**Hand-over note: sorting robot for a builder of parcel sorting floors**

The customer designs and installs sorting floors for parcel depots. They want a driverless floor robot with a belt deck. It takes one parcel, drives to a bin and runs the parcel off. They add their own traffic control and sell whole fleets, so we should plan for 1,000 robots a year. Their ceiling for our works cost is €7,500 each.

**Parcels and bins**
- Up to 20 kg and 600 × 420 × 400 mm.
- Bin rims are 600 mm above the floor, on any side of the stopping point and close beside the robot.
- A stop at a bin may last 2 s at most.

**Driving**
- 2 m/s with a full load, and a stop from that speed within 1.5 m.
- No part of the robot may reach outside a 900 mm circle round its middle at any time.
- The hall is dry but dusty. The concrete can lie 4 mm low under one driven wheel, and the robot must still pull away.
- At most 85 kg without a parcel, because of their lifting gear.
- It finds its way by codes stuck to the floor, and talks over Wi-Fi.

**Power**
- 1.5 hours of work per charge.
- Their docks are already installed. They charge 51.8 V lithium packs at 30 A. A floating plug comes out sideways, centred 77 mm above the floor. It needs an opening of 72 × 66 mm and meets two contacts 28 mm apart. A badly placed plug can push with 300 N, which must not damage its mounting.

**People and service**
- Staff will lean on it and kick it. 200 N on the deck's side, the body or the stop button must break nothing.
- The customer will have it assessed to ISO 3691-4.
- Their technicians look after hundreds of robots. The battery and the control electronics must come out with the robot standing on its wheels.

---

**1. Loads at the bin, the floor and the dock**

I allow 75 kg for the robot, so 95 kg or 932 N with a parcel. A 20 kg parcel over a roller 266 mm from the centre tips the robot with 20 × 9.81 × 0.266 = 52 N m. A 200 N push at mid-rail, 661 mm up, bends the structure below the deck. The dock adds 300 N, low and from the side.

**2. Turn the deck, not the robot**

Bins stand on all sides. With a fixed deck the whole robot must turn. Its wheels are 400 mm apart, so a quarter turn moves each one 314 mm. At 1.5 m/s² that takes 0.9 s. Turning out and back, plus 0.9 s to unload, makes 2.7 s, over the 2 s limit. A slewing deck turns during the approach.

- A bought, sealed four-point ring carries the tipping moment in one bearing.
- Deck and parcel have an inertia of about 2.4 kg m² (27 kg estimated for the deck and column, 20 kg for the parcel). A quarter turn in 1 s needs 6.3 rad/s², or 15 N m. The drive is rated at 40 N m.
- The ratio is 192/20 × 8 = 76.8, so 180°/s needs 2,304 rpm from a 3,000 rpm servo.
- A slip ring in the column's foot feeds the deck, so no cable winds up.

**3. A belt between thin rails**

The belt is 480 mm wide for 420 mm parcels, and its top is 703 mm high. It slides on a folded stainless bed. A 200 W motor lies under the return run and drives one roller through a 9 mm toothed belt, hidden in a 23 mm rail.

At an assumed friction of 0.3, a full parcel drags with 59 N. The roller's rated 2.6 N m gives 2.6/0.025 = 104 N. The remaining 45 N moves about 25 kg of parcel, belt and rollers at 1.8 m/s². A 600 mm parcel is clear after 0.59 m, in about 0.9 s.

Two jack screws tension the belt at the idler. Its fixed shaft is 20 mm bar, which limits the tilt of its bearings.

A stop button stands in each end of the deck, 624 mm above the floor. The base's own is only 111 mm up and under the deck's overhang, where people must stoop for it. Each deck button sits in a cross member's face, with the screw ports milled away behind it. It stands 20 mm out, and a parcel would have to tip by about 60° over the roller to touch it. Both lie in series with the base's button, through four slip-ring ways of their own.

**4. A narrow column instead of a tall body**

The wheel and slew drives and the battery fit below 207 mm. Carrying the body up to the deck would add about 385 mm of 560 mm drum, with larger moulds and nothing to put inside. A 60 × 3 mm square aluminium tube does the work. Four gussets carry its bending out past the ring's 360 mm screw circle, so the disc does not have to. Steel of the same sizes would weigh nearly three times as much, high above the floor.

**5. Driven wheels that find a low floor**

Four casters keep the base level. Rigid driven wheels would hang in the air over a 4 mm dip. Each wheel therefore has its own swing arm on a common pin, with 4.9 mm of travel each way.

- The spring gives 114 N. Its lever is 210 mm against the wheel's 140 mm, so the wheel gets 171 N, plus about 46 N of its own unit's weight: 217 N.
- In a 4 mm dip the spring lengthens by 6 mm and the wheel keeps about 166 N. At a friction of 0.6 it grips with 100 N.
- A loaded start at 1.5 m/s² takes 143 N, plus about 19 N of rolling drag: 81 N, or 6.5 N m, per wheel. The wheel drive is rated at 12 N m.
- At 10:1 the 3,000 rpm servo turns a 160 mm wheel for 2.5 m/s.
- The gearbox reaches into the dished wheel, so its 2 kN output bearings lie under the tread.
- The pivot is low and ahead, so driving presses the wheel down. Braking relieves it to about 181 N. Two wheels then hold 217 N, which gives 2.3 m/s² and a stop in 0.9 m.

**6. Two drawers, two half shells and a side socket**

A one-piece shell could not come off past the deck, so it is split. The battery slides out to the rear. The wheel and slew drives' electronics, the boards and the scanner slide out to the front on one aluminium plate, which also spreads their heat. Two thumb screws hold each drawer.

The charge socket stands in a welded steel cradle between the left wheel and the shell. Its two contacts are sprung.

Looms run above the boards and under the upper plate, with loops at the swing arms. Three cables climb inside the column, one to the belt drive and one to each of the deck's stop buttons.

**7. Processes for 1,000 a year and €7,500**

- **Chassis:** laser-cut steel, welded, with tabs to place its lugs. Castings would need patterns and still need machining.
- **Column:** welded aluminium, with disc and head plate faced afterwards, because welding pulls them out of flat.
- **Shells, shoulder ring and rails:** injection moulded, with openings and screw holes formed in the tool. The cost aim rules out a second rail tool, so both rail ends are alike and one moulding serves both sides.
- **Cross members:** their own extrusion, with screw ports included, drilled and milled for the stop buttons.
- **Posts, pins and roller ends:** turned from bar.
- **Bought:** servos, gearboxes, slew ring, slip ring, wheels, casters, battery, drives, sensors, pulleys and belts.

**Assembly**

1. Weld and coat the chassis and the column.
2. Fit casters, lower buffers and floor camera.
3. Lower both wheel units and push the pivot pin through.
4. Fit runners, converter and contactors, then both drawers and the charge socket.
5. Stand the springs. Lower the upper plate with its posts and slew drive.
6. Fit the shoulder ring, then the column with its slip ring.
7. Build the deck on one side plate, with the stop buttons in its cross members, slide the belt on, and close it with the other.
8. Bolt the deck on. Fit rails, deck covers and shells.

**Service**

- Five M4 screws hold each half shell.
- Wheels and slew servo drop out through the pan, the left wheel once the charge socket is off.
- A key through the rail's end reaches each belt jack.

**Check against the brief**

The wider base and the bumper are not in the model below yet. Both hold up its release.

- **20 kg, 600 × 420 × 400 mm:** size met, the 420 mm parcel fits between the rails, which leave 494 mm. Full load missed: by calculation, its discharge lifts the far casters (see the first trade-off); to be tested on the wider base.
- **Rims at 600 mm:** height met, belt at 703 mm. The deck's underside is at 592 mm, so a rim must stay outside the deck's sweep and the bumper; the parcel's throw across that gap is to be tested.
- **2 s stop:** 0.9 s calculated; belt friction to be tested.
- **2 m/s:** met, 2.5 m/s.
- **Stop within 1.5 m:** 0.9 m of braking calculated, which leaves 0.6 m, or 0.3 s at 2 m/s, to react. Reaction time and forward tipping with a tall parcel are to be worked out; grip to be tested.
- **900 mm circle:** met, the deck's corners sweep 804 mm; the bumper reaches past them and must stay inside the circle too.
- **4 mm dip:** 100 N of grip for 81 N by calculation; grip on dusty concrete to be tested.
- **85 kg:** 75 kg allowed, which leaves 10 kg for the wider base and the bumper. The 6 mm steel pan alone gains about 1 kg per 10 mm of radius, so this may not be enough; to be weighed with both.
- **1.5 h:** 51.8 V × 12.4 Ah = 642 Wh allows 428 W on average; to be tested.
- **Dock:** opening, height and contact pitch met, at 72 × 66, 77 and 28 mm; the pack is specified for 30 A charging, but the contacts' heating is to be tested; the plug's reach past the bumper is to be checked. The cradle bears 55 MPa with 300 N on its middle, and 109 MPa with all of it on one ear, where its steel yields at 235 MPa; a push higher in the opening bends it more and is to be worked out; the moulded socket's ears are to be tested. Tyre grip is only about 260 N, so the robot may slide first.
- **Floor codes and Wi-Fi:** camera and radio fitted; reading dusty codes at 2 m/s and radio coverage are to be tested.
- **Dust:** sealed ring and a narrow gap under the disc; to be tested.
- **200 N from people:** missed, as the empty robot could tip (see the second trade-off); strength to be tested.
- **ISO 3691-4:** missed for now, as the robot could trap someone behind it or tip onto them; to be assessed with the bumper and the wider base.
- **Service on its wheels:** met for the battery. The front drawer slides out too, but reaching its inner plugs is to be tested. The safety relay, radio, converter, contactors and belt drive sit outside the drawers; their removal is to be tested.
- **€7,500:** not costed; the whole parts list must be priced for 1,000 a year before release. The shared rail tool, laser-cut chassis and extruded cross members serve it.

**Trade-offs, and what must still change**

- Free swing arms leave sideways stability to casters only 100 mm from the middle. Loaded, these hold about 50 N m against the parcel's 52. The base may lean by up to 0.9° until an arm meets its buffer.
- Empty, a sideways push of 302 × 0.10/0.66 = 46 N lifts the near casters. A 200 N lean gives 132 N m; the empty robot holds 736 × 0.20 = 147 straight over a wheel, but only about 736 × 0.17 = 125 askew, between a wheel and a caster swivelled inward, so it could fall on someone. The casters must stand farther out on a wider base, within the deck's 804 mm sweep; how far is to be worked out, and shells, scanner and charge socket move with them.
- Four casters on a rigid pan cannot all follow an uneven floor. One may hang and let the base rock, so a caster bridge that pivots between stops is to be worked out with the wider base, which must also make up for the sideways hold that the pivot gives away.
- Full torque at a start would lift the front casters, so starts are ramped at 1.5 m/s².
- The deck's stop buttons act through the slip ring. A bouncing ring contact would halt the robot for nothing; to be tested.
- There is no bumper switch or rear sensor. The robot reverses only at a creep, to dock. Someone behind could still be trapped, and the overhanging deck would touch them first, so a pressure-sensitive bumper round the base must reach past the deck's sweep and stop the robot through the safety relay. Its shape, its supports, a third relay input and the dock plug's way past it are to be worked out.

design.py (build123d, millimetres) builds the pieces and their assembly, and ends with product, the parts list, where each made piece names the folder of its shop programs. Its other words: bodies: what moves as one, the first standing still; joins: how the copies of a body hold; joints: a tree, each at 0 in the pose drawn; stops: copies that meet at the end of a range; couples: gears, screws, belts and cables; rolls: how it runs on the floor; springs: their two ends; cables: drawn only; order: each copy with the way it comes from, and how far; show: about six seconds of the product at work; along: threaded on before the wire is fixed; carries: the load of its use; yearly: how many are made in a year; spec: the ratings, loads, sizes and flows of such a product; drives: what moves each axis; tools: tool points with their payload. Part 1 of 4:

FILE: design.py
"""Parcel sorting robot: a round two-wheel base, a slewing gusseted column and a cross-belt deck."""
from functools import cache
from math import acos, cos, degrees, pi, radians, sin, tan

from build123d import *


# ---------------------------------------------------------------- sizes: chassis, in the base's own frame: x along the axle, y ahead
HEADING = 90  # the base stands a quarter turn to the left under the deck: it drives toward -x, and the belt runs across its way
SIDES = (1, -1)  # right then left, or front then rear
PAN_R, PAN_Z, PLATE_T = 277, 24, 6
PAN_TOP = PAN_Z + PLATE_T
CAMERA_PORT_D = 60
UPPER_R, UPPER_Z = 250, 174
UPPER_TOP = UPPER_Z + PLATE_T
WINDOW_R, SPOKE_W = 138, 56  # openings of the upper plate
POST_D, POST_L, POST_THREAD = 16, UPPER_Z - PAN_TOP, 16
POSTS = [(a * 135, b * 116) for a in SIDES for b in SIDES]  # under the slew ring
CASTER_X, CASTER_Y = 100, 199  # they keep the base level, so stand as far out as they can swivel within skirt and bridge
CASTER_H, CASTER_D, CASTER_TRAIL, CASTER_PITCH, CASTER_T = 70, 50, 18, 42, 5
CASTERS = [(a * CASTER_X, b * CASTER_Y) for b in SIDES for a in SIDES]
SHELF_Z = CASTER_H + PLATE_T  # top of the bridges and cross ribs
SHELF_H = SHELF_Z - PAN_TOP
BRIDGE_Y, BRIDGE_HALF, BRIDGE_W, BRIDGE_BEND, LOBE_W = 184, 152, 56, 8, 60  # a lobe reaches over each castor
BRIDGE_FACE = [(BRIDGE_HALF, 0), (BRIDGE_HALF, SHELF_H), (-BRIDGE_HALF, SHELF_H), (-BRIDGE_HALF, 0)]
SHEET_T = 3  # ribs, battery tray and heat plate
RIB_Y, RIB_L, RIB_FLANGE = 45, 250, 45
RIB_FACE = [(RIB_FLANGE, SHELF_H), (0, SHELF_H), (0, 0)]
SHELF_TOP = SHELF_Z + SHEET_T
SHELF_SCREWS = [(s * 126, 195) for s in SIDES]  # battery tray and heat plate are drawers, each held by two thumb screws
SHELF_EAR = (274, 18)  # across a drawer's two ears, which stop on the runners' ends
RUNNER, RUNNER_FOOT, RUNNER_PLAY, RUNNER_HOLES = (20, 58, 8), 11, 0.5, [(0, -7), (0, -21)]
RUNNER_X = (RIB_L + RUNNER_FOOT) / 2 + RUNNER_PLAY
TAB_W, TAB_H, TAB_PLAY = 16, 5, 0.5  # the lugs' tabs in the pan

# ---------------------------------------------------------------- sizes: wheel drives
WHEEL_D, WHEEL_W, TRACK, TYRE_T = 160, 40, 400, 7
AXLE_Z, HUB_R = WHEEL_D / 2, WHEEL_D / 2 - TYRE_T
WHEEL_X = (TRACK - WHEEL_W) / 2  # inner face
WHEEL_WELL = (76, WHEEL_D + 4)
DISH_R, DISH_DEPTH, HUB_SEAT, HUB_WEB, HUB_BORE = 66, 27, 30, 35, 20
FLANGE_D, FLANGE_PCD = 40, 31.5  # gearbox output to ISO 9409-1-31.5-7-M5
ARM_X, ARM_T, ARM_R = 165, 10, 48
NOSE_D, NOSE_PCD = 64, 79  # size 64 wheel gearbox
PIVOT_Y, PIVOT_Z, PIN_D, BUSH_D = 140, 47, 12, 14  # low and ahead of the axle, so that driving presses the wheels down
SLEEVE_D, SLEEVE_BORE, SLEEVE_HOLE = 25, 13, 20  # each arm has its own tube on the common pin, and follows the floor by itself
BUSH_SEAT, HEEL_R, LUG_R = 14, 15, 16
BUSH_FLANGE, BUSH_PLAY = 1, 0.4  # between each end of a tube and its lug
SLEEVE_INNER, SLEEVE_OUTER = PLATE_T / 2 + BUSH_PLAY + BUSH_FLANGE, ARM_X + ARM_T / 2
SLEEVE_L, LUG_PITCH = SLEEVE_OUTER - SLEEVE_INNER, SLEEVE_OUTER + SLEEVE_INNER
LUG_XS = [k * LUG_PITCH for k in (*SIDES, 0)]  # the middle lug bears the pin between the two tubes
CLIP_D, CLIP_T, CLIP_AT = 9, 1.1, LUG_PITCH + PLATE_T / 2 + 0.4  # grooves to DIN 6799
SWING = 2  # degrees each way, 5 mm at the wheel
TOE_Y, TOE_LOW, TOE_HIGH, HORN_TOP, BUFFER_H = -70, 49.5, 105, 157, 12
SPRING_D, SPRING_WIRE, SPRING_FREE, SEAT_T, SEAT_H = 24, 2.5, 83, 3, 10  # 114 N as fitted
SPRING_L = UPPER_Z - TOE_HIGH - 2 * SEAT_T
SERVO_W, SERVO_PILOT, SERVO_PCD, SERVO_SHAFT, SERVO_FLANGE = 60, 50, 70, 14, 8  # 60 mm servo flange
WHEEL_STATOR_L, SLEW_STATOR_L, BRAKE_L, ENCODER_L, ADAPTER_L = 66, 48, 30, 20, 18
GEARBOX_X = ARM_X - ARM_T / 2
MOTOR_X = GEARBOX_X - ADAPTER_L
GUARD_X, GUARD_W, GUARD_HALF, GUARD_H, GUARD_T, GUARD_PITCH = 203, 50, 86, POST_L - 1, 1.5, 80
GUARD_FACE = [(GUARD_HALF, -GUARD_H), (GUARD_HALF, 0), (-GUARD_HALF, 0), (-GUARD_HALF, -GUARD_H)]

# ---------------------------------------------------------------- sizes: slew and column
DISC_R, DISC_TOP, DISC_PCD = 236, 215, 360
BLANK_T, FACING = 8, 1.5  # disc and head plate are faced after welding
DISC_Z = DISC_TOP - BLANK_T
CABLE_WAY = 36
MODULE, RING_TEETH, PINION_TEETH, BACKLASH = 2, 192, 20, 0.15
RING_BORE, RING_RACE, RING_PCD, RACE_H, RING_SEAT = 294, 335, 312, 22, 14
RING_H, RACE_GAP, RING_RECESS, RECESS_PLAY = 29, 1, 0.5, 2  # the ring stands in a milled seat
RING_Z, DISC_PILOT = UPPER_TOP - RING_RECESS, RING_RACE + RACE_GAP - 0.2
DOWEL_D, DOWEL_L, DOWEL_SLOT = 5, 12, (7, 5.05)  # a dowel that only clocks a wheel or the slew ring stands in a radial slot
NIPPLE_BEARING, NIPPLE_WAY = 235, 14  # the raceway is greased from the battery bay
SLEW_BEARING = -33.75  # degrees from +x to the pinion
SLEW_REACH = MODULE * (RING_TEETH + PINION_TEETH) / 2
SLEW_GEARBOX_L, SLEW_PILOT, SLEW_PCD = 52, 40, 52  # size 60 planetary gearbox
PINION_Z, PINION_W, PINION_HUB, PINION_RECESS = RING_Z + 4, 18, 13, 22
PINION_KEY, PINION_KEYWAY = 5, 9.3  # DIN 6885 on a 14 mm shaft
SWITCH_R, SWITCH_TOP = 122, 199
TUBE_W, TUBE_CORNER = 60, 6
TUBE_WALL = 3
GUSSET_T, GUSSET_ROOT, GUSSET_FOOT, GUSSET_HEAD, GUSSET_TOE, GUSSET_ARC = 4, 40, 235, 90, 7, 525
DECK_Z = 592
COVER_T = 2  # the deck's two bottom covers
HEAD_TOP = DECK_Z + COVER_T
HEAD_T = BLANK_T - FACING
HEAD_Z = HEAD_TOP - HEAD_T
COLUMN_H = HEAD_Z - DISC_TOP
HEAD_W, HEAD_CORNER, HEAD_PITCH = 190, 12, 40
SLIP_D, SLIP_L, SLIP_FLANGE, SLIP_T, SLIP_PCD = 35, 60, 62, 4, 52  # capsule slip ring in the column's foot
DOG_D, DOG_FLATS, DOG_PLAY = 25, 21, 0.6  # its rotor's flats stand in the upper plate

# ---------------------------------------------------------------- sizes: shells
BASE_R, WALL = 280, 3
SKIRT_R, SKIRT_TOP, SHELL_TOP = 272, 48, 154
SHELL_LOW_R, SHELL_HIGH_R, SEAM = 278, 279, 0.5
SEAM_TURN = 50  # turns are degrees to the left of the nose; one seam lies between stop button and charge socket
SEAM_LEAN = 3  # both seams slant, so that the moulds shut off along them
FRONT_TURN, REAR_TURN = SEAM_TURN - 90, SEAM_TURN + 90  # the middle of each half shell
SHELL_TAB_R, SHELL_TAB, SHELL_TENON = 268.3, (16, 15), 8  # the shells are screwed from the side to tabs on the pan
SHELL_BEARINGS, SHELL_SCREW_Z, SHELL_NOTCH = (14, 65, 90, 130, 166), 39, 4.8  # from the seam, clear of the pan's wells
STRIP_Z, STRIP_H, STRIP_T, STRIP_R = 49, 26, 2, 278.3
FRONT_STRIP_ARC, SIDE_STRIP_ARC, REAR_STRIP_ARC = 179.6, 32, 132
LEDGE_Z, SHOULDER_TOP, RISER_R = 183, 207, 257
RIM_R, WELL_R = 216, 229  # the shoulder's rim and screw wells under the disc
LEADER_WALL = 4  # rim and riser are thicker, and lead the melt round the ring
WELL_START, WELL_HOLE = 15, 5.2  # the holes take up the scatter of the ring's shrinkage
ROOT_R = 1.6  # inside corners of the mouldings
LIGHT_CENTRE, LIGHT_R, LIGHT_WALL, LIGHT_BREAK = (254, 181.5), 25.5, 2.5, 20
LIGHT_BOSS_R, LIGHT_BOSSES, LEAD_R, LEAD_ANGLE, LEAD_HOLE = 267, (20, 90, 160), 264, 6, 9
INSET_Z, INSET_PLAY, INSET_BACK, BEZEL_WALL, BEZEL_LAP = 120, 0.2, 260, 2.5, 6
SENSOR_W, SENSOR_H, PANEL_W, PANEL_H, PANEL_DEPTH, INSET_CORNER = 100, 34, 77, 35, 7, 5
PANEL_TURN, BUTTON_D, BUTTON_PITCH = 34, 16, 28
STOP_TURN, STOP_WELL_D, STOP_DEPTH, STOP_Z = 27, 70, 16, 111  # the head stands 4 proud for a palm, with 17 round it for fingers
STOP_HOLE = 22.3  # IEC 60947-5-1 panel hole
SOCKET_W, SOCKET_H, SOCKET_Z, SOCKET_CORNER, SOCKET_TURN = 72, 66, 77, 4, 90
SOCKET_BACK, SOCKET_DEPTH, GUIDE_L = 247, 29, 9  # between the left wheel and the shell
SOCKET_EARS, SOCKET_EAR_Z, SOCKET_SCREWS = (104, 16), 15, [(s * 46, 0) for s in SIDES]
SOCKET_GIRTH, CRADLE_PLAY = (SOCKET_W + 4.6, SOCKET_H + 4.6, SOCKET_CORNER + 2.3), 0.3  # at the ears, where it lies in its lug
BARRIER_W, BARRIER_LOW, BARRIER_HIGH, BARRIER_L, BARRIER_T = 50, -10.5, 25, 21, 2  # walls round the two terminals
CONTACT_PITCH, CONTACT_TRAVEL, CONTACT_SPRING_L, CONTACT_THREAD = 28, 3, 14, 8
STEM_R, STEM_FLAT, STEM_PLAY = 3.5, 2.7, 0.25  # a flat keeps each contact from turning

# ---------------------------------------------------------------- sizes: electrics
BATTERY, BATTERY_Y = (200, 150, 65), -130  # 14 x 4 cells lying in three layers, low enough to pass under the shoulder
TRAY_HALF, TRAY_LIP, TRAY_L = 79, 17, 236  # the lips pass between the runners
PULL_H, PULL_L, PULL_GAP, FINGER_D = 21, 34, 110, 20  # a pull tab each side of the middle, at the rear
TRAY_FACE = [(-TRAY_HALF - PULL_L, PULL_H), (-TRAY_HALF, PULL_H), (-TRAY_HALF, 0), (TRAY_HALF, 0), (TRAY_HALF, TRAY_LIP)]
STRAP_T, STRAP_W, STRAP_HALF, STRAP_H, PAD_T = 1.5, 30, 100.5, BATTERY[2] + 2, 3
STRAP_FACE = [(-TRAY_L / 2, 0), (-STRAP_HALF, 0), (-STRAP_HALF, STRAP_H), (STRAP_HALF, STRAP_H), (STRAP_HALF, 0), (TRAY_L / 2, 0)]
STRAP_PITCH = 220
HEAT_Y, HEAT_W = 131, 170
BOARD_T, BOARD_INSET, STANDOFF_H = 1.6, 5, 10
BOARD_Z = SHELF_Z + STANDOFF_H
POWER_BOARD, POWER_AT, FUSE_AT = (120, 80), (57, 92), (-8, -24)
CONTROL_BOARD, CONTROL_AT = (130, 76), (-43, 174)
POWER_PLUGS = {"battery": (-36, -28), "charger": (30, -29), "contactor": (48, 0), "converter": (-51, 0), "wheels": (-12, 28),
               "deck": (12, 31), "slew": (36, 31), "link": (-33, 35), "pack": (-32, 26), "dock": (-50, 19)}
POWER_PEGS = [("contactor", (1.85, 10.73), 3), ("contactor", (1.85, -10.73), 3), ("wheels", (4.09, -4.24), 1.8)]  # Mini-Fit Sr, Mega-Fit
CONTROL_PLUGS = {"supply": (-47, -31), "drives": (-31, -31), "camera": (-14, -31), "inertial": (3, -31), "home": (20, -31),
                 "link": (44, -31), "right light": (-55, -10), "left light": (-55, 10), "safety": (-40, 31),
                 "radio": (-18, 31), "reset": (2, 31), "power": (22, 31), "scanner": (43, 31)}
EAR_T, EAR_L = 3, 10  # mounting ears of the bought boxes
WHEEL_DRIVE, WHEEL_DRIVE_AT = (80, 76, 34), (-56, 90)
SLEW_DRIVE, SLEW_DRIVE_AT = (54, 70, 28), (69, 174)
BELT_DRIVE, BELT_DRIVE_X = (100, 28, 50), -165  # on the inner face of a deck beam
CONVERTER, CONVERTER_AT = (50, 52, 66), (-187, -126)
CONTACTOR, CONTACTOR_AT = (38, 38, 52), (205, 122)
SMALL_BOX, SMALL_BOX_AT = (64, 44, 20), (120, 178)  # radio and safety relay, hung behind the front shell
AISLE_X, MIDDLE_X, SADDLE_Y = 115, 14, -95  # ways of the long cables
PLUG_L = 8
ANGLE, ANGLE_T, ANGLE_L, ANGLE_TOP = (70, 40), 5, 44, 75  # camera bracket
ANGLE_SCREW_Z, ANGLE_PITCH, CAMERA_PITCH, IMU_Y, IMU_PITCH = 50, 24, 32, 31, 28
SCANNER_Y, SCANNER_PITCH, TONGUE, TONGUE_HOLES = 243, 40, (102, 268), [(s * 37, 230) for s in SIDES]  # on the heat plate's pull tongue
ANTENNA_BEARINGS, ANTENNA_Z = (25, 155), 130

# ---------------------------------------------------------------- sizes: deck, heights from its underside
DECK_W, RAIL_L, RAIL_H, RAIL_T, RAIL_CORNER = 540, 600, 138, 23, 15
LABEL_INSET, LABEL_DEPTH = 7, 0.4  # the sunk panel in each rail's outer face
RAIL_WALL, SIDE_T, SIDE_INSET = 2.5, 4, 3
RAIL_RIBS = [(20, 52, RAIL_H - 1), (80, 82, RAIL_H - 1), (100, 1, 62), (160, 1, 104)]  # from the middle, lowest, highest
SIDE_X = DECK_W / 2 - RAIL_T  # inner face of the side plates
BELT_H, BELT_W, BELT_T = 111, 480, 2
ROLLER_D, ROLLER_Y = 50, 266
ROLLER_H = BELT_H - BELT_T - ROLLER_D / 2
ROLLER_L, ROLLER_WALL, CROWN, CROWN_L = 486, 2, 0.3, 60
ROLLER_SEAT, SEAT_DEPTH, PRESS = 46.5, 21, 0.06
BEARING_BORE, BEARING_D, BEARING_W, SHOULDER_D, LIP_D, LIP_T = 12, 32, 10, 16, 27, 3  # bearing 6201
END_PLAY = 0.4  # at each standing ring, which slides in its seat; the turning rings are pressed
IDLER_BAR = 20  # the idler's fixed shaft, stiff enough to keep its bearings square under the belt's pull
HOUSING_D, HOUSING_FLANGE, HOUSING_PCD = 38, 58, 47
SEAT_X = ROLLER_L / 2 - SEAT_DEPTH
DRIVE_BEARING_X, IDLER_BEARING_X = SIDE_X + SIDE_T - BEARING_W, ROLLER_L / 2 - LIP_T - BEARING_W
PULLEY_X, PULLEY_W, PULLEY_FLANGE = 255, 11.5, 1
HTD_PITCH, HTD_LINE, HTD_W, HTD_BACK, GROOVE_W, GROOVE_DEPTH = 5, 0.57, 9, 1.2, 3.2, 2.2  # HTD 5M
ROLLER_TEETH, MOTOR_TEETH = 36, 17
ROLLER_KEY, PULLEY_KEY_L, ROLLER_KEYWAY, KEY_FLOOR = 4, 8, 7.8, 3.5  # DIN 6885 on a 12 mm shaft
MOTOR_KEY, MOTOR_KEYWAY, MOTOR_KEY_FLOOR = 3, 6.4, 3.2  # DIN 6885 on a 10 mm shaft
KEY_X = PULLEY_X + PULLEY_W / 2
BELT_MOTOR, BELT_MOTOR_D, BELT_MOTOR_L, BELT_MOTOR_PCD, BELT_SHAFT = (-182, 29), 50, 170, 38, 10
MEMBER_H = 66
MEMBER_WALL, MEMBER_FOOT, MEMBER_LIP, PORT_IN, PORT_HS = 2.5, 40, 16, 14, (21, 43)
PORT_Y = RAIL_L / 2 - PORT_IN
DECK_STOP_H, STOP_HEAD, STOP_SEAT, STOP_POCKET = 32, 20, 3, (40, 36)  # a stop button in each cross member, whose ports are milled away behind it
LIP_SCREW_XS, COVER_SCREW_X, COVER_THREAD, COVER_GAP = (40, 210), 170, 8, 0.7
LIP_SCREW_IN = MEMBER_FOOT + MEMBER_LIP / 2
BEAM, BEAM_Y, BEAM_PITCH, BEAM_THREAD = (20, 30), 75, 14, 14
BEAM_H = COVER_T + BEAM[1] / 2
BED_T, BED_L, BED_FLANGE, BED_BEND, BED_PITCH, BED_SCREW = 1.2, 472, 22, 1.5, 180, 13
BED_H = BELT_H - BELT_T
BED_FACE = [(SIDE_X, -BED_FLANGE), (SIDE_X, 0), (-SIDE_X, 0), (-SIDE_X, -BED_FLANGE)]
BED_RIB_FACE, BED_RIB_L, BED_RIB_PITCH = [(15, -18), (15, 0), (-15, 0), (-15, -18)], 470, 150
BLOCK_T, BLOCK_END = 12, RAIL_L / 2 - SIDE_INSET
JACK_END = BLOCK_END - 2  # a rail is screwed fast at the drive's end and floats on two shoulder screws at the idler's
BLOCK_X = SIDE_X + SIDE_T + BLOCK_T / 2
RAIL_SCREW_HS, RAIL_HOLE = (32, 63), 5.3
FINGER_T, TENSION_BLOCK, TAKE_UP = 7, (-12, 15.5, 24), (-6, 4)
JACK_SEAT = JACK_END - 2.5  # the jack screw's head lies inside the rail
JACK_DOWEL_H = 54  # a dowel leads the belt's pull from each jack block into its side plate
EYE_Y, EYE_H, EYE_WINDOW = 232, BELT_H + 11, (38, 18)  # the flattest parcel is 15 high
EYE_PITCH, EYE_T, GROMMET_D, GROMMET_H = 48, 8, 22, 36
PARCEL, PARCEL_AT, FLAP_T, FLAP_GAP = (190, 330, 210), (-20, -30), 4, 2

# ---------------------------------------------------------------- standards and small tools
COARSE = {3: 0.5, 4: 0.7, 5: 0.8, 6: 1, 8: 1.25}
TAP_DRILL = {3: 2.5, 4: 3.3, 5: 4.2, 6: 5, 8: 6.8}
CLEAR = {3: 3.4, 4: 4.5, 5: 5.5, 6: 6.6, 8: 9}
KEY_AF = {3: 2.5, 4: 3, 5: 4, 6: 5, 8: 6}
CAP_HEAD = {3: 5.5, 4: 7, 5: 8.5, 6: 10, 8: 13}
BUTTON_HEAD = {3: 5.7, 4: 7.6, 5: 9.5, 6: 10.5, 8: 14}
SINK = 2.24  # ISO 10642 head, in screw diameters
CLINCH_HOLE, STANDOFF_HOLE = 5.4, 4.2
X, Y, Z = Vector(1, 0, 0), Vector(0, 1, 0), Vector(0, 0, 1)
ON = (Align.CENTER, Align.CENTER, Align.MIN)
UNDER = (Align.CENTER, Align.CENTER, Align.MAX)


def polar(radius, angle):
    return radius * cos(radians(angle)), radius * sin(radians(angle))


def circle_of(diameter, count, start=0.0):
    return [polar(diameter / 2, start + 360 * k / count) for k in range(count)]


def corners_of(length, width, centre=(0, 0)):
    return [(centre[0] + a * length / 2, centre[1] + b * width / 2) for a in SIDES for b in SIDES]


def board_holes(size, centre=(0, 0)):
    return corners_of(size[0] - 2 * BOARD_INSET, size[1] - 2 * BOARD_INSET, centre)


def ears_of(size, centre=(0, 0), turn=0):
    """The two screw holes of a bought box."""
    return [(centre[0] + x, centre[1] + y) for x, y in circle_of(size[0] + EAR_L, 2, turn)]


PINION_AT = polar(SLEW_REACH, SLEW_BEARING)
DISC_SCREWS, RING_SCREWS, RING_DOWELS = circle_of(DISC_PCD, 8, 22.5), circle_of(RING_PCD, 8, 22.5), circle_of(RING_PCD, 2, 90)
SLEW_SCREWS = [(PINION_AT[0] + x, PINION_AT[1] + y) for x, y in circle_of(SLEW_PCD, 4, 45)]
HALF_TURNS = [bearing - 90 for bearing in SHELL_BEARINGS]  # from a half shell's middle
SHELL_TURNS = [middle + turn for middle in (FRONT_TURN, REAR_TURN) for turn in HALF_TURNS]
SLIP_SCREWS, NIPPLE_AT = circle_of(SLIP_PCD, 4, 45), polar(RING_PCD / 2, NIPPLE_BEARING)
GUARD_SCREWS = corners_of(2 * GUARD_X, GUARD_PITCH)
WELLS, SHOULDER_SCREWS = (circle_of(2 * WELL_R, 6, WELL_START - turn) for turn in (0, HEADING))  # in the shoulder ring, and in the upper plate
SERVO_SCREWS, NOSE_SCREWS = circle_of(SERVO_PCD, 4, 45), circle_of(NOSE_PCD, 6)
CLOCKING_DOWEL, LOCATING_DOWEL = RING_DOWELS  # the one nearer the pinion locates the ring
WHEEL_DOWEL, *WHEEL_SCREWS = circle_of(FLANGE_PCD, 8)
CONTACTORS = [(s * CONTACTOR_AT[0], CONTACTOR_AT[1]) for s in SIDES]
PAN_EARS = [*ears_of(CONVERTER, CONVERTER_AT, 90), *(p for c in CONTACTORS for p in ears_of(CONTACTOR, c, 90))]
HEAT_EARS = ears_of(WHEEL_DRIVE, WHEEL_DRIVE_AT) + ears_of(SLEW_DRIVE, SLEW_DRIVE_AT)
UPPER_EARS = [p for s in SIDES for p in ears_of(SMALL_BOX, (s * SMALL_BOX_AT[0], SMALL_BOX_AT[1]))]
BEAM_EARS = ears_of(BELT_DRIVE, (BELT_DRIVE_X, 0))
BOARD_SCREWS = board_holes(POWER_BOARD, POWER_AT) + board_holes(CONTROL_BOARD, CONTROL_AT)
STRAP_STUDS = [(s * STRAP_PITCH / 2, BATTERY_Y) for s in SIDES]
TOES, HORNS = [(s * ARM_X, TOE_Y) for s in SIDES], [(s * ARM_X, 0) for s in SIDES]
HEAD_BOLTS = [(k * HEAD_PITCH, s * BEAM_Y) for s in SIDES for k in (-1, 0, 1)]
COVER_SCREWS = [(x, s * (RAIL_L / 2 - LIP_SCREW_IN)) for s in SIDES for x in LIP_SCREW_XS] + [(COVER_SCREW_X, s * BEAM_Y) for s in SIDES]
MEMBER_SCREWS = [(s * PORT_Y, h) for s in SIDES for h in PORT_HS]
JACK_DOWEL = (PORT_Y, JACK_DOWEL_H)
BEAM_SCREWS = corners_of(2 * BEAM_Y, BEAM_PITCH, (0, BEAM_H))
BED_SCREWS = [(k * BED_PITCH, BED_H - BED_SCREW) for k in (-1, 0, 1)]
HOUSING_SCREWS = [(u - ROLLER_Y, v + ROLLER_H) for u, v in circle_of(HOUSING_PCD, 3)]
BELT_MOTOR_SCREWS = [(BELT_MOTOR[0] + u, BELT_MOTOR[1] + v) for u, v in circle_of(BELT_MOTOR_PCD, 4, 45)]
EYE_SCREWS = [(s * EYE_Y + k * EYE_PITCH / 2, EYE_H) for s in SIDES for k in SIDES]


def half_section(points):
    """A closed (radius, z) outline, to be revolved about z."""
    with BuildSketch(Plane.XZ) as section:
        Polygon(*points, align=None)
    return section.sketch


def folded(face, thickness, radius):
    """The XZ section of a sheet with square bends. The metal lies to the left of the line 'face'."""
    spots = [Vector(p) for p in face]
    ways = [(b - a).normalized() for a, b in zip(spots, spots[1:])]
    lefts = [Z.cross(way) * thickness for way in ways]
    back = [p + a + b for p, a, b in zip(spots, [Vector(), *lefts], [*lefts, Vector()])]
    with BuildSketch(Plane.XZ) as section:
        Polygon(*spots, *back[::-1], align=None)
        for k in range(1, len(spots) - 1):
            inner, outer = (back[k], spots[k]) if ways[k - 1].cross(ways[k]).Z > 0 else (spots[k], back[k])
            fillet(section.vertices().sort_by_distance(inner)[0], radius)
            fillet(section.vertices().sort_by_distance(outer)[0], radius + thickness)
    return section.sketch


def blind_thread(d, depth):
    """What a blind tapped hole takes away below z = 0: the thread, two pitches of tap drill, and its point."""
    core, drilled = TAP_DRILL[d] / 2, depth + 2 * COARSE[d]
    with BuildPart() as hole:
        revolve(half_section([(0, 0), (0, -drilled - 0.6 * core), (core, -drilled), (core, -depth), (d / 2, -depth), (d / 2, 0)]), Axis.Z)
    return hole.part


def spur_gear(teeth):
    """20 degree involute teeth, the first on +x."""
    pitch_r, alpha = MODULE * teeth / 2, radians(20)
    base_r, root_r, tip_r = pitch_r * cos(alpha), pitch_r - 1.25 * MODULE, pitch_r + MODULE
    radii = (max(base_r, root_r), pitch_r, tip_r)
    rolls = [acos(base_r / r) for r in radii]
    halves = [degrees((pi / 2 - BACKLASH / MODULE) / teeth + tan(alpha) - alpha - tan(a) + a) for a in rolls]
    edges = []
    for k in range(teeth):
        middle = 360 * k / teeth
        up, down = ([polar(r, middle + s * half) for r, half in zip(radii, halves)] for s in (-1, 1))
        root = [polar(root_r, middle + halves[0]), polar(root_r, middle + 360 / teeth - halves[0])]
        edges += [Edge.make_three_point_arc(*up), Edge.make_line(up[2], down[2]), Edge.make_three_point_arc(*down[::-1]), Edge.make_line(*root)]
        if base_r > root_r:
            edges += [Edge.make_line(polar(root_r, middle - halves[0]), up[0]), Edge.make_line(down[0], root[0])]
    with BuildSketch() as outline:
        make_face(edges)
    return outline.sketch


# ---------------------------------------------------------------- chassis
@cache
def make_chassis_pan():
    with BuildPart() as pan:
        with BuildSketch():
            Circle(PAN_R)
            Circle(CAMERA_PORT_D / 2, mode=Mode.SUBTRACT)
            with PolarLocations(WHEEL_X - 5 + WHEEL_WELL[0] / 2, 2):  # a wheel slides off its gearbox and drops through
                RectangleRounded(*WHEEL_WELL, 6, mode=Mode.SUBTRACT)
            with Locations(PINION_AT):  # the slew servo drops through, with its plugs
                RectangleRounded(SERVO_W + 3, SERVO_W + 3, 8, mode=Mode.SUBTRACT)
                RectangleRounded(18, SERVO_W / 2 + PLUG_L + 2, 2, align=(Align.CENTER, Align.MAX), mode=Mode.SUBTRACT)
            with PolarLocations(ARM_X + 5, 2):
                RectangleRounded(40, 90, 8, mode=Mode.SUBTRACT)
            with Locations(CASTERS):
                Circle(CASTER_TRAIL + CASTER_D / 2 + 3, mode=Mode.SUBTRACT)
            with Locations([(x, PIVOT_Y) for x in LUG_XS]):
                Rectangle(PLATE_T + TAB_PLAY, TAB_W + TAB_PLAY, mode=Mode.SUBTRACT)
            with Locations(Rot(0, 0, SOCKET_TURN)), Locations((0, SOCKET_BACK + SOCKET_EAR_Z - PLATE_T / 2)):
                Rectangle(TAB_W + TAB_PLAY, PLATE_T + TAB_PLAY, mode=Mode.SUBTRACT)
            with Locations([Rot(0, 0, turn) for turn in SHELL_TURNS]), Locations((0, SHELL_TAB_R - PLATE_T / 2)):
                Rectangle(SHELL_TENON + TAB_PLAY, PLATE_T + TAB_PLAY, mode=Mode.SUBTRACT)
        extrude(amount=PLATE_T)
        for spots, d in ((POSTS, CLEAR[8]), (TOES, 5), (PAN_EARS, 4)):
            with Locations(spots):
                Hole(d / 2)
    return pan.part


LOBES = [(s * CASTER_X, CASTER_Y - BRIDGE_Y) for s in SIDES]
BRIDGE_CASTER_HOLES = [p for lobe in LOBES for p in corners_of(CASTER_PITCH, CASTER_PITCH, lobe)]
BRIDGE_SHELF_HOLES = [(x, y - BRIDGE_Y) for x, y in SHELF_SCREWS]
BRIDGE_RUNNER_HOLES = [(s * RUNNER_X, y) for s in SIDES for _, y in RUNNER_HOLES]


def bridge_lobes():
    with BuildSketch() as lobes, Locations(LOBES):
        RectangleRounded(LOBE_W, LOBE_W, 6)
    return lobes.sketch


@cache
def make_caster_bridge():
    with BuildPart() as bridge:
        extrude(folded(BRIDGE_FACE, PLATE_T, BRIDGE_BEND), BRIDGE_W / 2, both=True)
        extrude(Pos(0, 0, SHELF_H) * bridge_lobes(), -PLATE_T)
        for spots, d in ((BRIDGE_CASTER_HOLES + BRIDGE_SHELF_HOLES, 5), (BRIDGE_RUNNER_HOLES, 4)):
            with Locations(spots):
                Hole(d / 2)
    return bridge.part


RUNNER_HALF = [(RUNNER_FOOT / 2, 0), (RUNNER_FOOT / 2, SHEET_T + RUNNER_PLAY), (RUNNER[0] / 2, SHEET_T + RUNNER_PLAY), (RUNNER[0] / 2, RUNNER[2])]
RUNNER_SECTION = RUNNER_HALF + [(-x, z) for x, z in RUNNER_HALF[::-1]]


@cache
def make_drawer_runner():  # a T section, so that one piece guides and holds down either edge of a drawer
    with BuildPart() as runner:
        with BuildSketch(Plane.XZ):
            Polygon(*RUNNER_SECTION, align=None)
        extrude(amount=RUNNER[1])
        with Locations(RUNNER_HOLES):
            Hole(CLEAR[4] / 2)
    return runner.part


@cache
def make_cross_rib():
    with BuildPart() as rib:
        extrude(folded(RIB_FACE, SHEET_T, SHEET_T), RIB_L / 2, both=True)
        with Locations(Plane.YZ), Locations([(s * ANGLE_PITCH / 2, ANGLE_SCREW_Z - PAN_TOP) for s in SIDES]):
            Hole(CLEAR[4] / 2)
    return rib.part


@cache
def make_pivot_lug():
    height = PIVOT_Z - PAN_TOP
    with BuildPart() as lug:
        with BuildSketch():
            Circle(LUG_R)
            Rectangle(2 * LUG_R, height, align=(Align.CENTER, Align.MAX))
            Rectangle(TAB_W, height + TAB_H, align=(Align.CENTER, Align.MAX))
        extrude(amount=PLATE_T)
        Hole(PIN_D / 2)
    return lug.part


@cache
def make_socket_lug():  # a cradle beside the wheel well, which leaves the wheel its way out
    width, height, corner = SOCKET_GIRTH
    with BuildPart() as lug:
        with BuildSketch() as blank:
            with Locations((0, PAN_TOP - SOCKET_Z)):
                Rectangle(SOCKET_EARS[0], SOCKET_Z + SOCKET_EARS[1] / 2 - PAN_TOP, align=(Align.CENTER, Align.MIN))
                Rectangle(TAB_W, TAB_H, align=(Align.CENTER, Align.MAX))
            RectangleRounded(width + 2 * CRADLE_PLAY, height + 2 * CRADLE_PLAY, corner, mode=Mode.SUBTRACT)
            fillet(blank.vertices().group_by(Axis.Y)[-1], 2)
        extrude(amount=PLATE_T)
        with Locations(SOCKET_SCREWS):
            Hole(4 / 2)
    return lug.part


@cache
def make_shell_tab():
    with BuildPart() as tab:
        with BuildSketch() as blank:
            with Locations((0, PAN_TOP - SHELL_SCREW_Z)):
                Rectangle(*SHELL_TAB, align=(Align.CENTER, Align.MIN))
                Rectangle(SHELL_TENON, TAB_H, align=(Align.CENTER, Align.MAX))
            fillet(blank.vertices().group_by(Axis.Y)[-1], 3)
        extrude(amount=PLATE_T)
        Hole(4 / 2)
    return tab.part


@cache
def make_post():
    with BuildPart() as post:
        Cylinder(POST_D / 2, POST_L, align=ON)
        chamfer(post.edges().filter_by(GeomType.CIRCLE), 0.5)
        with Locations(Pos(0, 0, POST_L), Rot(180, 0, 0)):
            add(blind_thread(8, POST_THREAD), mode=Mode.SUBTRACT)
    return post.part


RING_SEAT_DS = (RING_RACE - RACE_GAP + RECESS_PLAY, RING_BORE - RECESS_PLAY)


def dog_section(play=0.0):
    """A round with two flats, wide enough for the plug of the slip ring's lead."""
    with BuildSketch(mode=Mode.PRIVATE) as section:
        Circle((DOG_D + play) / 2)
        Rectangle(DOG_FLATS + play, 2 * DOG_D, mode=Mode.INTERSECT)
    return section.sketch


@cache
def make_upper_plate():
    with BuildPart() as plate:
        Cylinder(UPPER_R, PLATE_T, align=ON)
        with BuildSketch() as windows:
            Circle(WINDOW_R)
            with PolarLocations(0, 2, angular_range=180):
                Rectangle(2 * UPPER_R, SPOKE_W, mode=Mode.SUBTRACT)
            fillet(windows.vertices(), 8)
            with PolarLocations(196, 2, 90):  # the ring's teeth are seen and greased through these
                SlotOverall(150, 36, rotation=90)
            with Locations(CLOCKING_DOWEL):
                SlotOverall(*DOWEL_SLOT, rotation=90)
            add(dog_section(DOG_PLAY))
        extrude(amount=PLATE_T, mode=Mode.SUBTRACT)
        with Locations((0, 0, PLATE_T - RING_RECESS)):
            add(sleeve(*RING_SEAT_DS, RING_RECESS), mode=Mode.SUBTRACT)
        for spots, d in ((POSTS, CLEAR[8]), ([PINION_AT], SLEW_PILOT), (SLEW_SCREWS, CLEAR[5]), (RING_SCREWS, 6), ([LOCATING_DOWEL], DOWEL_D),
                         (TOES + HORNS, 5), (SHOULDER_SCREWS + UPPER_EARS + GUARD_SCREWS, 4), ([(SWITCH_R, 0)], 8), ([NIPPLE_AT], NIPPLE_WAY)):
            with Locations(spots):
                Hole(d / 2)
    return plate.part


# ---------------------------------------------------------------- wheel drives
ARM_PIVOT = (PIVOT_Y, PIVOT_Z - AXLE_Z)
SEAT_THREAD, LEAD_IN = 8, 0.5


@cache
def make_swing_arm():
    toe = TOE_Y - SPRING_D / 2
    outline = [(toe, TOE_LOW), (20, TOE_LOW), (PIVOT_Y, PIVOT_Z - HEEL_R + 1), (PIVOT_Y + HEEL_R / 2, PIVOT_Z + HEEL_R - 3), (46, TOE_HIGH),
               (10, HORN_TOP), (-10, HORN_TOP), (-46, TOE_HIGH), (toe, TOE_HIGH)]
    with BuildPart() as arm:
        with BuildSketch() as blank:
            Polygon(*[(y, z - AXLE_Z) for y, z in outline], align=None)
            fillet(blank.vertices(), 4)
            Circle(ARM_R)
            with Locations(ARM_PIVOT):
                Circle(HEEL_R)
        extrude(amount=ARM_T)
        for (u, v), d in (((0, 0), NOSE_D), (ARM_PIVOT, SLEEVE_HOLE)):
            with Locations(Pos(u, v, ARM_T), Pos(u, v) * Rot(180, 0, 0)):
                CounterSinkHole(d / 2, d / 2 + LEAD_IN, counter_sink_angle=90)
        with Locations(NOSE_SCREWS):
            Hole(CLEAR[5] / 2)
        with Locations(Plane((TOE_Y, TOE_HIGH - AXLE_Z, ARM_T / 2), z_dir=Y)):
            add(blind_thread(5, SEAT_THREAD), mode=Mode.SUBTRACT)
    return arm.part


SLEEVE_SPIGOT = (SLEEVE_HOLE - 0.1) / 2
SLEEVE_END = [(SLEEVE_SPIGOT - LEAD_IN, SLEEVE_L / 2), (SLEEVE_SPIGOT, SLEEVE_L / 2 - LEAD_IN), (SLEEVE_SPIGOT, SLEEVE_L / 2 - ARM_T),
              (SLEEVE_D / 2, SLEEVE_L / 2 - ARM_T)]
SLEEVE_TAIL = [(SLEEVE_D / 2 - LEAD_IN, -SLEEVE_L / 2), (SLEEVE_D / 2, LEAD_IN - SLEEVE_L / 2)]


@cache
def make_pivot_sleeve():
    bore = [(SLEEVE_BORE / 2, -s * SLEEVE_L / 2) for s in SIDES]
    with BuildPart() as tube:
        revolve(half_section([*bore, *SLEEVE_END, *SLEEVE_TAIL[::-1]]), Axis.Z)
        with Locations([Plane((0, 0, s * SLEEVE_L / 2), z_dir=s * Z) for s in SIDES]):
            CounterSinkHole(BUSH_D / 2, BUSH_D / 2 + LEAD_IN, BUSH_SEAT, 90)
    return tube.part


PIN_R, PIN_END = (PIN_D - 0.05) / 2, CLIP_AT + 4


@cache
def make_pivot_pin():
    with BuildPart() as pin:
        Cylinder(PIN_R, 2 * PIN_END)
        chamfer(pin.edges().filter_by(GeomType.CIRCLE), 1)
        with Locations([Plane((0, 0, s * CLIP_AT), z_dir=s * Z) for s in SIDES]):
            add(sleeve(2 * PIN_D, CLIP_D, CLIP_T + 0.05), mode=Mode.SUBTRACT)
    return pin.part


SPIGOT_D = 17


@cache
def make_spring_seat():
    with BuildPart() as seat:
        Cylinder(SPIGOT_D / 2, SEAT_H, align=ON)
        chamfer(seat.edges().sort_by(Axis.Z)[-1], 1)
        Cylinder(SPRING_D / 2, SEAT_T, align=ON)
        Hole(CLEAR[5] / 2)
    return seat.part


@cache
def sleeve(outside, bore, length):
    with BuildPart() as ring:
        Cylinder(outside / 2, length, align=ON)
        Hole(bore / 2)
    return ring.part


def make_wheel_spring():
    return sleeve(SPRING_D, SPRING_D - 2 * SPRING_WIRE, SPRING_L)


HUB_INSIDE = [(DISH_R + 1, 0), (DISH_R, 1), (DISH_R, DISH_DEPTH - 3), (DISH_R - 3, DISH_DEPTH), (FLANGE_D / 2 + LEAD_IN, DISH_DEPTH),
              (FLANGE_D / 2, DISH_DEPTH + LEAD_IN), (FLANGE_D / 2, HUB_SEAT), (HUB_BORE / 2, HUB_SEAT)]
HUB_OUTSIDE = [(DISH_R + 1, WHEEL_W), (DISH_R - 4, HUB_WEB), (HUB_BORE / 2, HUB_WEB)]
RIM_GROOVES, RIM_GROOVE_W, RIM_GROOVE_D = (8, 28), 4, 2 * HUB_R - 3  # they key the tyre to the rim


def rim_grooves():
    with BuildPart() as rings, Locations([(0, 0, z) for z in RIM_GROOVES]):
        add(sleeve(2 * HUB_R, RIM_GROOVE_D, RIM_GROOVE_W))
    return rings.part


@cache
def make_wheel_hub():  # a catalogue wheel, dished so that the gearbox bearings lie under the tread
    with BuildPart() as hub:
        revolve(half_section([(HUB_R, 0), (HUB_R, WHEEL_W), *HUB_OUTSIDE, *HUB_INSIDE[::-1]]), Axis.Z)
        add(rim_grooves(), mode=Mode.SUBTRACT)
        with Locations(WHEEL_SCREWS):
            Hole(CLEAR[5] / 2)
        with BuildSketch(), Locations(WHEEL_DOWEL):  # the pilot centres the wheel; the dowel only clocks it, in a radial slot
            SlotOverall(*DOWEL_SLOT)
        extrude(amount=WHEEL_W, mode=Mode.SUBTRACT)
    return hub.part


@cache
def make_tyre():
    with BuildPart() as tyre:
        Cylinder(WHEEL_D / 2, WHEEL_W, align=ON)
        fillet(tyre.edges().filter_by(GeomType.CIRCLE), 3)
        Hole(HUB_R)
        add(rim_grooves())
    return tyre.part


@cache
def make_wheel_guard():  # keeps what the tyre throws off the boards
    with BuildPart() as guard:
        extrude(folded(GUARD_FACE, GUARD_T, GUARD_T), GUARD_W / 2, both=True)
        with GridLocations(GUARD_PITCH, 0, 2, 1):
            Hole(CLEAR[4] / 2)
    return guard.part


# ---------------------------------------------------------------- slew and column
@cache
def make_pinion():
    with BuildPart() as pinion:
        extrude(spur_gear(PINION_TEETH), PINION_W, Z)
        with Locations((0, 0, PINION_W)):
            CounterBoreHole(SERVO_SHAFT / 2, PINION_RECESS / 2, PINION_W - PINION_HUB)
        with Locations(Rot(180, 0, 0)):
            CounterSinkHole(SERVO_SHAFT / 2, SERVO_SHAFT / 2 + LEAD_IN, counter_sink_angle=90)
        Box(PINION_KEYWAY, PINION_KEY, PINION_HUB, align=(Align.MIN, Align.CENTER, Align.MIN), mode=Mode.SUBTRACT)
    return pinion.part


@cache
def make_disc():
    with BuildPart() as disc:
        Cylinder(DISC_PILOT / 2, FACING, align=ON)  # centres the column in the outer race
        with Locations((0, 0, FACING)):
            Cylinder(DISC_R, BLANK_T - FACING, align=ON)
        Hole(CABLE_WAY / 2)
        with Locations(SLIP_SCREWS):
            Hole(4 / 2)
        with Locations((0, 0, BLANK_T)), Locations(DISC_SCREWS):
            CounterSinkHole(CLEAR[6] / 2, SINK * 6 / 2, counter_sink_angle=90)
    return disc.part


@cache
def make_column_tube():
    with BuildPart() as tube:
        with BuildSketch():
            RectangleRounded(TUBE_W, TUBE_W, TUBE_CORNER)
            offset(amount=-TUBE_WALL, mode=Mode.SUBTRACT)
        extrude(amount=COLUMN_H)
    return tube.part


@cache
def make_gusset():
    toe, head = (GUSSET_FOOT, GUSSET_TOE), (GUSSET_HEAD, COLUMN_H)
    with BuildPart() as gusset:
        with BuildSketch():
            with BuildLine():
                Polyline(head, (GUSSET_ROOT, COLUMN_H), (GUSSET_ROOT, 0), (GUSSET_FOOT, 0), toe)
                RadiusArc(toe, head, GUSSET_ARC)
            make_face()
        extrude(amount=GUSSET_T)
    return gusset.part


@cache
def make_head_plate():
    with BuildPart() as plate:
        with BuildSketch():
            RectangleRounded(HEAD_W, HEAD_W, HEAD_CORNER)
        extrude(amount=HEAD_T)
        Hole(CABLE_WAY / 2)
        with Locations(HEAD_BOLTS):
            Hole(CLEAR[8] / 2)
    return plate.part


@cache
def make_home_flag():
    with BuildPart() as flag:
        with BuildSketch():
            RectangleRounded(24, 20, 3)
        extrude(amount=PLATE_T)
    return flag.part


# ---------------------------------------------------------------- carriers of the electrics
TRAY_SCREWS = [(-y - BATTERY_Y, x) for x, y in SHELF_SCREWS]
PULL_HOLES = [(-TRAY_HALF - PULL_L + FINGER_D / 2 + 4, s * (PULL_GAP + TRAY_L) / 4) for s in SIDES]


def tray_wings():
    """The floor's edges that run under the runners, and its two ears."""
    with BuildSketch() as wings:
        Rectangle(2 * (TRAY_HALF - 2 * SHEET_T - 1), RIB_L)
        with Locations((-BRIDGE_Y - BATTERY_Y, 0)):
            RectangleRounded(*SHELF_EAR[::-1], 2, align=(Align.MAX, Align.CENTER))
        fillet(wings.vertices().group_by(Axis.X)[-1], 4)
    return wings.sketch


@cache
def make_battery_tray():
    with BuildPart() as tray:
        extrude(folded(TRAY_FACE, SHEET_T, SHEET_T), TRAY_L / 2, both=True)
        extrude(tray_wings(), SHEET_T)
        with Locations((-TRAY_HALF, 0, TRAY_LIP)):
            Box(2 * PULL_L, PULL_GAP, PULL_H, align=ON, mode=Mode.SUBTRACT)
        for spots, d in ((TRAY_SCREWS, CLEAR[5]), (circle_of(STRAP_PITCH, 2, 90), 5), (PULL_HOLES, FINGER_D)):
            with Locations(spots):
                Hole(d / 2)
    return tray.part


@cache
def make_battery_strap():
    with BuildPart() as strap:
        extrude(folded(STRAP_FACE, STRAP_T, STRAP_T), STRAP_W / 2, both=True)
        with GridLocations(STRAP_PITCH, 0, 2, 1):
            Hole(CLEAR[5] / 2)
    return strap.part


PAD = (180, 26)


@cache
def make_battery_pad():  # squeezed by a third under the strap
    with BuildPart() as pad:
        Box(*PAD, PAD_T, align=ON)
    return pad.part


SCANNER_SCREWS = corners_of(SCANNER_PITCH, SCANNER_PITCH, (0, SCANNER_Y))


@cache
def make_heat_plate():  # flush underneath where it slides
    with BuildPart() as plate:
        with BuildSketch():
            RectangleRounded(RIB_L, HEAT_W, 6)
            with Locations((0, BRIDGE_Y - HEAT_Y)):
                RectangleRounded(*SHELF_EAR, 2, align=(Align.CENTER, Align.MIN))
            RectangleRounded(TONGUE[0], TONGUE[1] - HEAT_Y, 20, align=(Align.CENTER, Align.MIN))
        extrude(amount=SHEET_T)
        for spots, d in ((SHELF_SCREWS, CLEAR[5]), (HEAT_EARS, 4), (BOARD_SCREWS, STANDOFF_HOLE), (SCANNER_SCREWS, CLEAR[3]), (TONGUE_HOLES, FINGER_D)):
            with Locations((0, -HEAT_Y)), Locations(spots):
                Hole(d / 2)
    return plate.part


def bare_board(size):
    with BuildPart() as board:
        Box(*size, BOARD_T, align=ON)
        with Locations(board_holes(size)):
            Hole(3.2 / 2)
    return board.part


@cache
def make_power_board():
    with BuildPart() as board:
        add(bare_board(POWER_BOARD))
        for name, peg, d in POWER_PEGS:
            with Locations(POWER_PLUGS[name]), Locations(peg):
                Hole(d / 2)
    return board.part

@cache
def make_controller_board():
    return bare_board(CONTROL_BOARD)


LENS_HOLE = 25
CAMERA_SCREWS, IMU_SCREWS = corners_of(CAMERA_PITCH, CAMERA_PITCH), [(s * IMU_PITCH / 2, IMU_Y) for s in SIDES]


@cache
def make_camera_bracket():  # a length of stock angle, hung with its long leg on top
    corner = (Align.CENTER, Align.MIN, Align.MIN)
    with BuildPart() as bracket:
        Box(ANGLE_L, ANGLE[0], ANGLE_T, align=corner)
        Box(ANGLE_L, ANGLE_T, ANGLE[1], align=corner)
        for spots, d in (([(0, 0)], LENS_HOLE), (CAMERA_SCREWS, CLEAR[3]), (IMU_SCREWS, 3)):
            with Locations([(x, RIB_Y - y) for x, y in spots]):
                Hole(d / 2)
        with Locations(Plane.XZ), Locations([(s * ANGLE_PITCH / 2, ANGLE_TOP - ANGLE_SCREW_Z) for s in SIDES]):
            Hole(4 / 2)
    return bracket.part


@cache
def make_charge_socket():
    """A pocket behind the shell's square opening. The robot halts beside the dock, which pushes its floating plug onto the two contacts."""
    low, high, step = SKIRT_R - WALL - 1, SHELL_LOW_R - WALL - 0.6, SKIRT_TOP + WALL + 0.6
    with BuildPart() as room:  # the mouth follows the inside of the shell
        revolve(half_section([(0, PAN_TOP), (low, PAN_TOP), (low, step), (high, step + 1), (high, SHELL_TOP), (0, SHELL_TOP)]), Axis.Z)
    with BuildPart() as socket:
        for reach, draft in ((-SOCKET_EAR_Z, 1.5), (SOCKET_DEPTH - SOCKET_EAR_Z, 1)):
            with BuildSketch(Plane.XY.offset(SOCKET_EAR_Z)):
                RectangleRounded(*SOCKET_GIRTH)
            extrude(amount=reach, taper=draft)
        fillet(socket.faces().sort_by(Axis.Z)[0].edges(), ROOT_R + BEZEL_WALL)
        with BuildSketch(Plane.XY.offset(SOCKET_EAR_Z)):
            RectangleRounded(*SOCKET_EARS, 3)
        extrude(amount=WALL, taper=1)
        with BuildSketch(Plane.XY.offset(SOCKET_DEPTH)):
            RectangleRounded(SOCKET_W, SOCKET_H, SOCKET_CORNER)
        extrude(amount=WALL - SOCKET_DEPTH, taper=1.5, mode=Mode.SUBTRACT)
        fillet(socket.edges().filter_by_position(Axis.Z, WALL - 0.01, WALL + 0.01), ROOT_R)
        with BuildSketch(), Locations((0, BARRIER_LOW)), GridLocations((BARRIER_W - BARRIER_T) / 2, 0, 3, 1):
            Rectangle(BARRIER_T, BARRIER_HIGH - BARRIER_LOW, align=(Align.CENTER, Align.MIN))
        extrude(amount=-BARRIER_L, taper=0.7)
        with BuildSketch(), Locations((0, BARRIER_LOW)):
            Rectangle(BARRIER_W, BARRIER_T, align=(Align.CENTER, Align.MIN))
        extrude(amount=-BARRIER_L, taper=0.7)
        fillet(socket.faces().filter_by_position(Axis.Z, -0.01, 0.01)[0].inner_wires()[0].edges(), BARRIER_T / 2)
        with GridLocations(CONTACT_PITCH, 0, 2, 1):  # guides
            Cone(6, 6.3, GUIDE_L, align=UNDER)
        with BuildSketch(Plane.XY.offset(WALL)), GridLocations(CONTACT_PITCH, 0, 2, 1):
            Circle(STEM_R + STEM_PLAY)
            with Locations((0, STEM_FLAT + STEM_PLAY)):
                Rectangle(2 * STEM_R, STEM_R, align=(Align.CENTER, Align.MIN), mode=Mode.SUBTRACT)
        extrude(amount=-GUIDE_L - WALL, taper=0.7, mode=Mode.SUBTRACT)
        with Locations(SOCKET_SCREWS):
            Hole(CLEAR[4] / 2)
        add(facing(SOCKET_BACK, SOCKET_Z).location.inverse() * room.part, mode=Mode.INTERSECT)
    return socket.part


CONTACT_NECK = GUIDE_L + WALL + CONTACT_TRAVEL
CONTACT_HEAD = GUIDE_L + WALL + CONTACT_SPRING_L
CONTACT_OUTSIDE = [(1.8, -CONTACT_THREAD), (2.5, 0.7 - CONTACT_THREAD), (2.5, 0), (STEM_R, 0), (STEM_R, CONTACT_NECK), (4.5, CONTACT_NECK),
                   (4.5, CONTACT_HEAD), (8.5, CONTACT_HEAD), (8.5, CONTACT_HEAD + 4)]
RELIEF_D, RELIEF_W = 3.8, 1.6
CONTACT_SPRING_D, CONTACT_WIRE, CONTACT_SPRING_FREE = 12, 1, 19


@cache
def make_charge_contact():
    with BuildPart() as contact:
        revolve(half_section([(0, -CONTACT_THREAD), *CONTACT_OUTSIDE, (0, CONTACT_OUTSIDE[-1][1])]), Axis.Z)
        with BuildSketch():
            Circle(3)
            Circle(RELIEF_D / 2, mode=Mode.SUBTRACT)
        extrude(amount=-RELIEF_W, mode=Mode.SUBTRACT)
        with Locations((0, STEM_FLAT)):
            Box(2 * STEM_R, STEM_R, CONTACT_NECK, align=(Align.CENTER, Align.MIN, Align.MIN), mode=Mode.SUBTRACT)
    return contact.part


def make_contact_spring():
    return sleeve(CONTACT_SPRING_D, CONTACT_SPRING_D - 2 * CONTACT_WIRE, CONTACT_SPRING_L)


# ---------------------------------------------------------------- shells
@cache
def drum(inset=0.0):
    """The base's outer body from the pan to the shoulder, or the room 'inset' within it."""
    outline = [(SKIRT_R - 0.3, PAN_TOP), (SKIRT_R, SKIRT_TOP + inset), (SHELL_LOW_R, SKIRT_TOP + inset), (SHELL_HIGH_R, SHELL_TOP)]
    with BuildPart() as body:
        revolve(Rot(0, 0, -90) * half_section([(0, PAN_TOP), *[(r - inset, z) for r, z in outline], (0, SHELL_TOP)]), Axis.Z)
    return body.part


def facing(radius, height, turn=0.0):
    """A plane that looks outward from the base's axis, 'turn' degrees from +y."""
    return Plane(Rot(0, 0, turn) * Plane((0, radius, height), x_dir=-X, z_dir=Y).location)


def inset_outline(width, height, corner, grow=0.0):
    with BuildSketch(mode=Mode.PRIVATE) as outline:
        if 2 * corner < height:
            RectangleRounded(width + 2 * grow, height + 2 * grow, corner + grow)
        else:
            Circle(corner + grow)
    return outline.sketch


def opening(width, height, corner, z, turn):
    """What opens the shell's wall for an inset. One slide along y forms all openings of a shell,
    so the side of a turned one that lies toward y is splayed by that turn"""
    inside, draft = (SKIRT_R if z - height / 2 < SKIRT_TOP else SHELL_HIGH_R) - 2 * WALL, tan(radians(1))
    with BuildPart() as prism:
        for out in (-WALL, 5 * WALL):
            grow, splay = INSET_PLAY + out * draft, out * tan(radians(abs(turn)))
            with BuildSketch(facing(inside + out, z, turn)), Locations((splay / 2 if turn < 0 else -splay / 2, 0)):
                RectangleRounded(width + 2 * grow + splay, height + 2 * grow, min(corner, height / 2 - WALL / 2) + grow)
        loft()
    return prism.part


SENSOR_INSET = (SENSOR_W, SENSOR_H, 2 * INSET_CORNER, INSET_Z)
PANEL_INSET = (PANEL_W, PANEL_H, INSET_CORNER, INSET_Z)
STOP_INSET = (STOP_WELL_D, STOP_WELL_D, STOP_WELL_D / 2, STOP_Z)
SOCKET_INSET = (SOCKET_W, SOCKET_H, SOCKET_CORNER, SOCKET_Z)
FRONT_OPENINGS = [(*PANEL_INSET, -PANEL_TURN), (*SENSOR_INSET, 0), (*STOP_INSET, STOP_TURN)]
# a half shell's middle, the lean of its seams and its openings; the window or the socket lies on its y axis
FRONT_SHELL, REAR_SHELL = (FRONT_TURN, SEAM_LEAN, FRONT_OPENINGS), (REAR_TURN - SOCKET_TURN, -SEAM_LEAN, [(*SOCKET_INSET, 0)])


def seam_plane(middle, lean):
    """It faces the half shell whose middle lies at that turn."""
    return Plane(Rot(0, 0, middle) * Plane((0, SEAM / 2, STRIP_Z + STRIP_H / 2), z_dir=(0, 1, -tan(radians(lean)))).location)


@cache
def skirt_notches(middle):
    """For the screws; they are open downward, and so need no slides."""
    height = SHELL_SCREW_Z - PAN_TOP + SHELL_NOTCH / 2
    with BuildSketch() as notch:
        Trapezoid(SHELL_NOTCH + 1, height, 90 - SEAM_LEAN, align=(Align.CENTER, Align.MIN))
        fillet(notch.vertices().group_by(Axis.Y)[-1], 2.2)
    with BuildPart() as notches:
        for turn in HALF_TURNS:
            extrude(facing(SKIRT_R + 1, PAN_TOP, middle + turn) * notch.sketch, -3 * WALL)
    return notches.part


def half_shell(middle, lean, openings):
    with BuildPart() as shell:
        add(drum())
        add(drum(WALL), mode=Mode.SUBTRACT)
        split(bisect_by=seam_plane(middle, lean))
        with BuildSketch(Plane.XY.offset(PAN_TOP)):  # flat seats for the pan's tabs
            with Locations([Rot(0, 0, middle + turn) for turn in HALF_TURNS]), Locations((0, SHELL_TAB_R)):
                Rectangle(SHELL_TAB[0], WALL / 2, align=(Align.CENTER, Align.MIN))
        extrude(amount=SHELL_TAB[1], taper=0.6)
        add(skirt_notches(middle), mode=Mode.SUBTRACT)
        for inset in openings:
            add(opening(*inset), mode=Mode.SUBTRACT)
    return shell.part


@cache
def make_front_shell():
    return half_shell(*FRONT_SHELL)


@cache
def make_rear_shell():
    return half_shell(*REAR_SHELL)


def band(radius, thickness, height, arc):
    """A strip bent round z, from +x onward."""
    with BuildPart() as strip:
        revolve(half_section([(radius, 0), (radius + thickness, 0), (radius + thickness, height), (radius, height)]), Axis.Z, arc)
    return strip.part


@cache
def make_front_rub_strip():
    return band(STRIP_R, STRIP_T, STRIP_H, FRONT_STRIP_ARC)


@cache
def make_side_rub_strip():
    return band(STRIP_R, STRIP_T, STRIP_H, SIDE_STRIP_ARC)


@cache
def make_rear_rub_strip():
    return band(STRIP_R, STRIP_T, STRIP_H, REAR_STRIP_ARC)


def plug(width, height, corner, z, grow, back, edge=0.0):
    """An inset's outline, larger by 'grow' all round, from the radius 'back' outward; it narrows inward by one degree, to an edge of that radius."""
    with BuildPart() as prism:
        extrude(facing(BASE_R, z) * inset_outline(width, height, corner, grow), back - BASE_R, taper=1)
        if edge:
            fillet(prism.faces().sort_by(Axis.Y)[0].edges(), edge)
    return prism.part
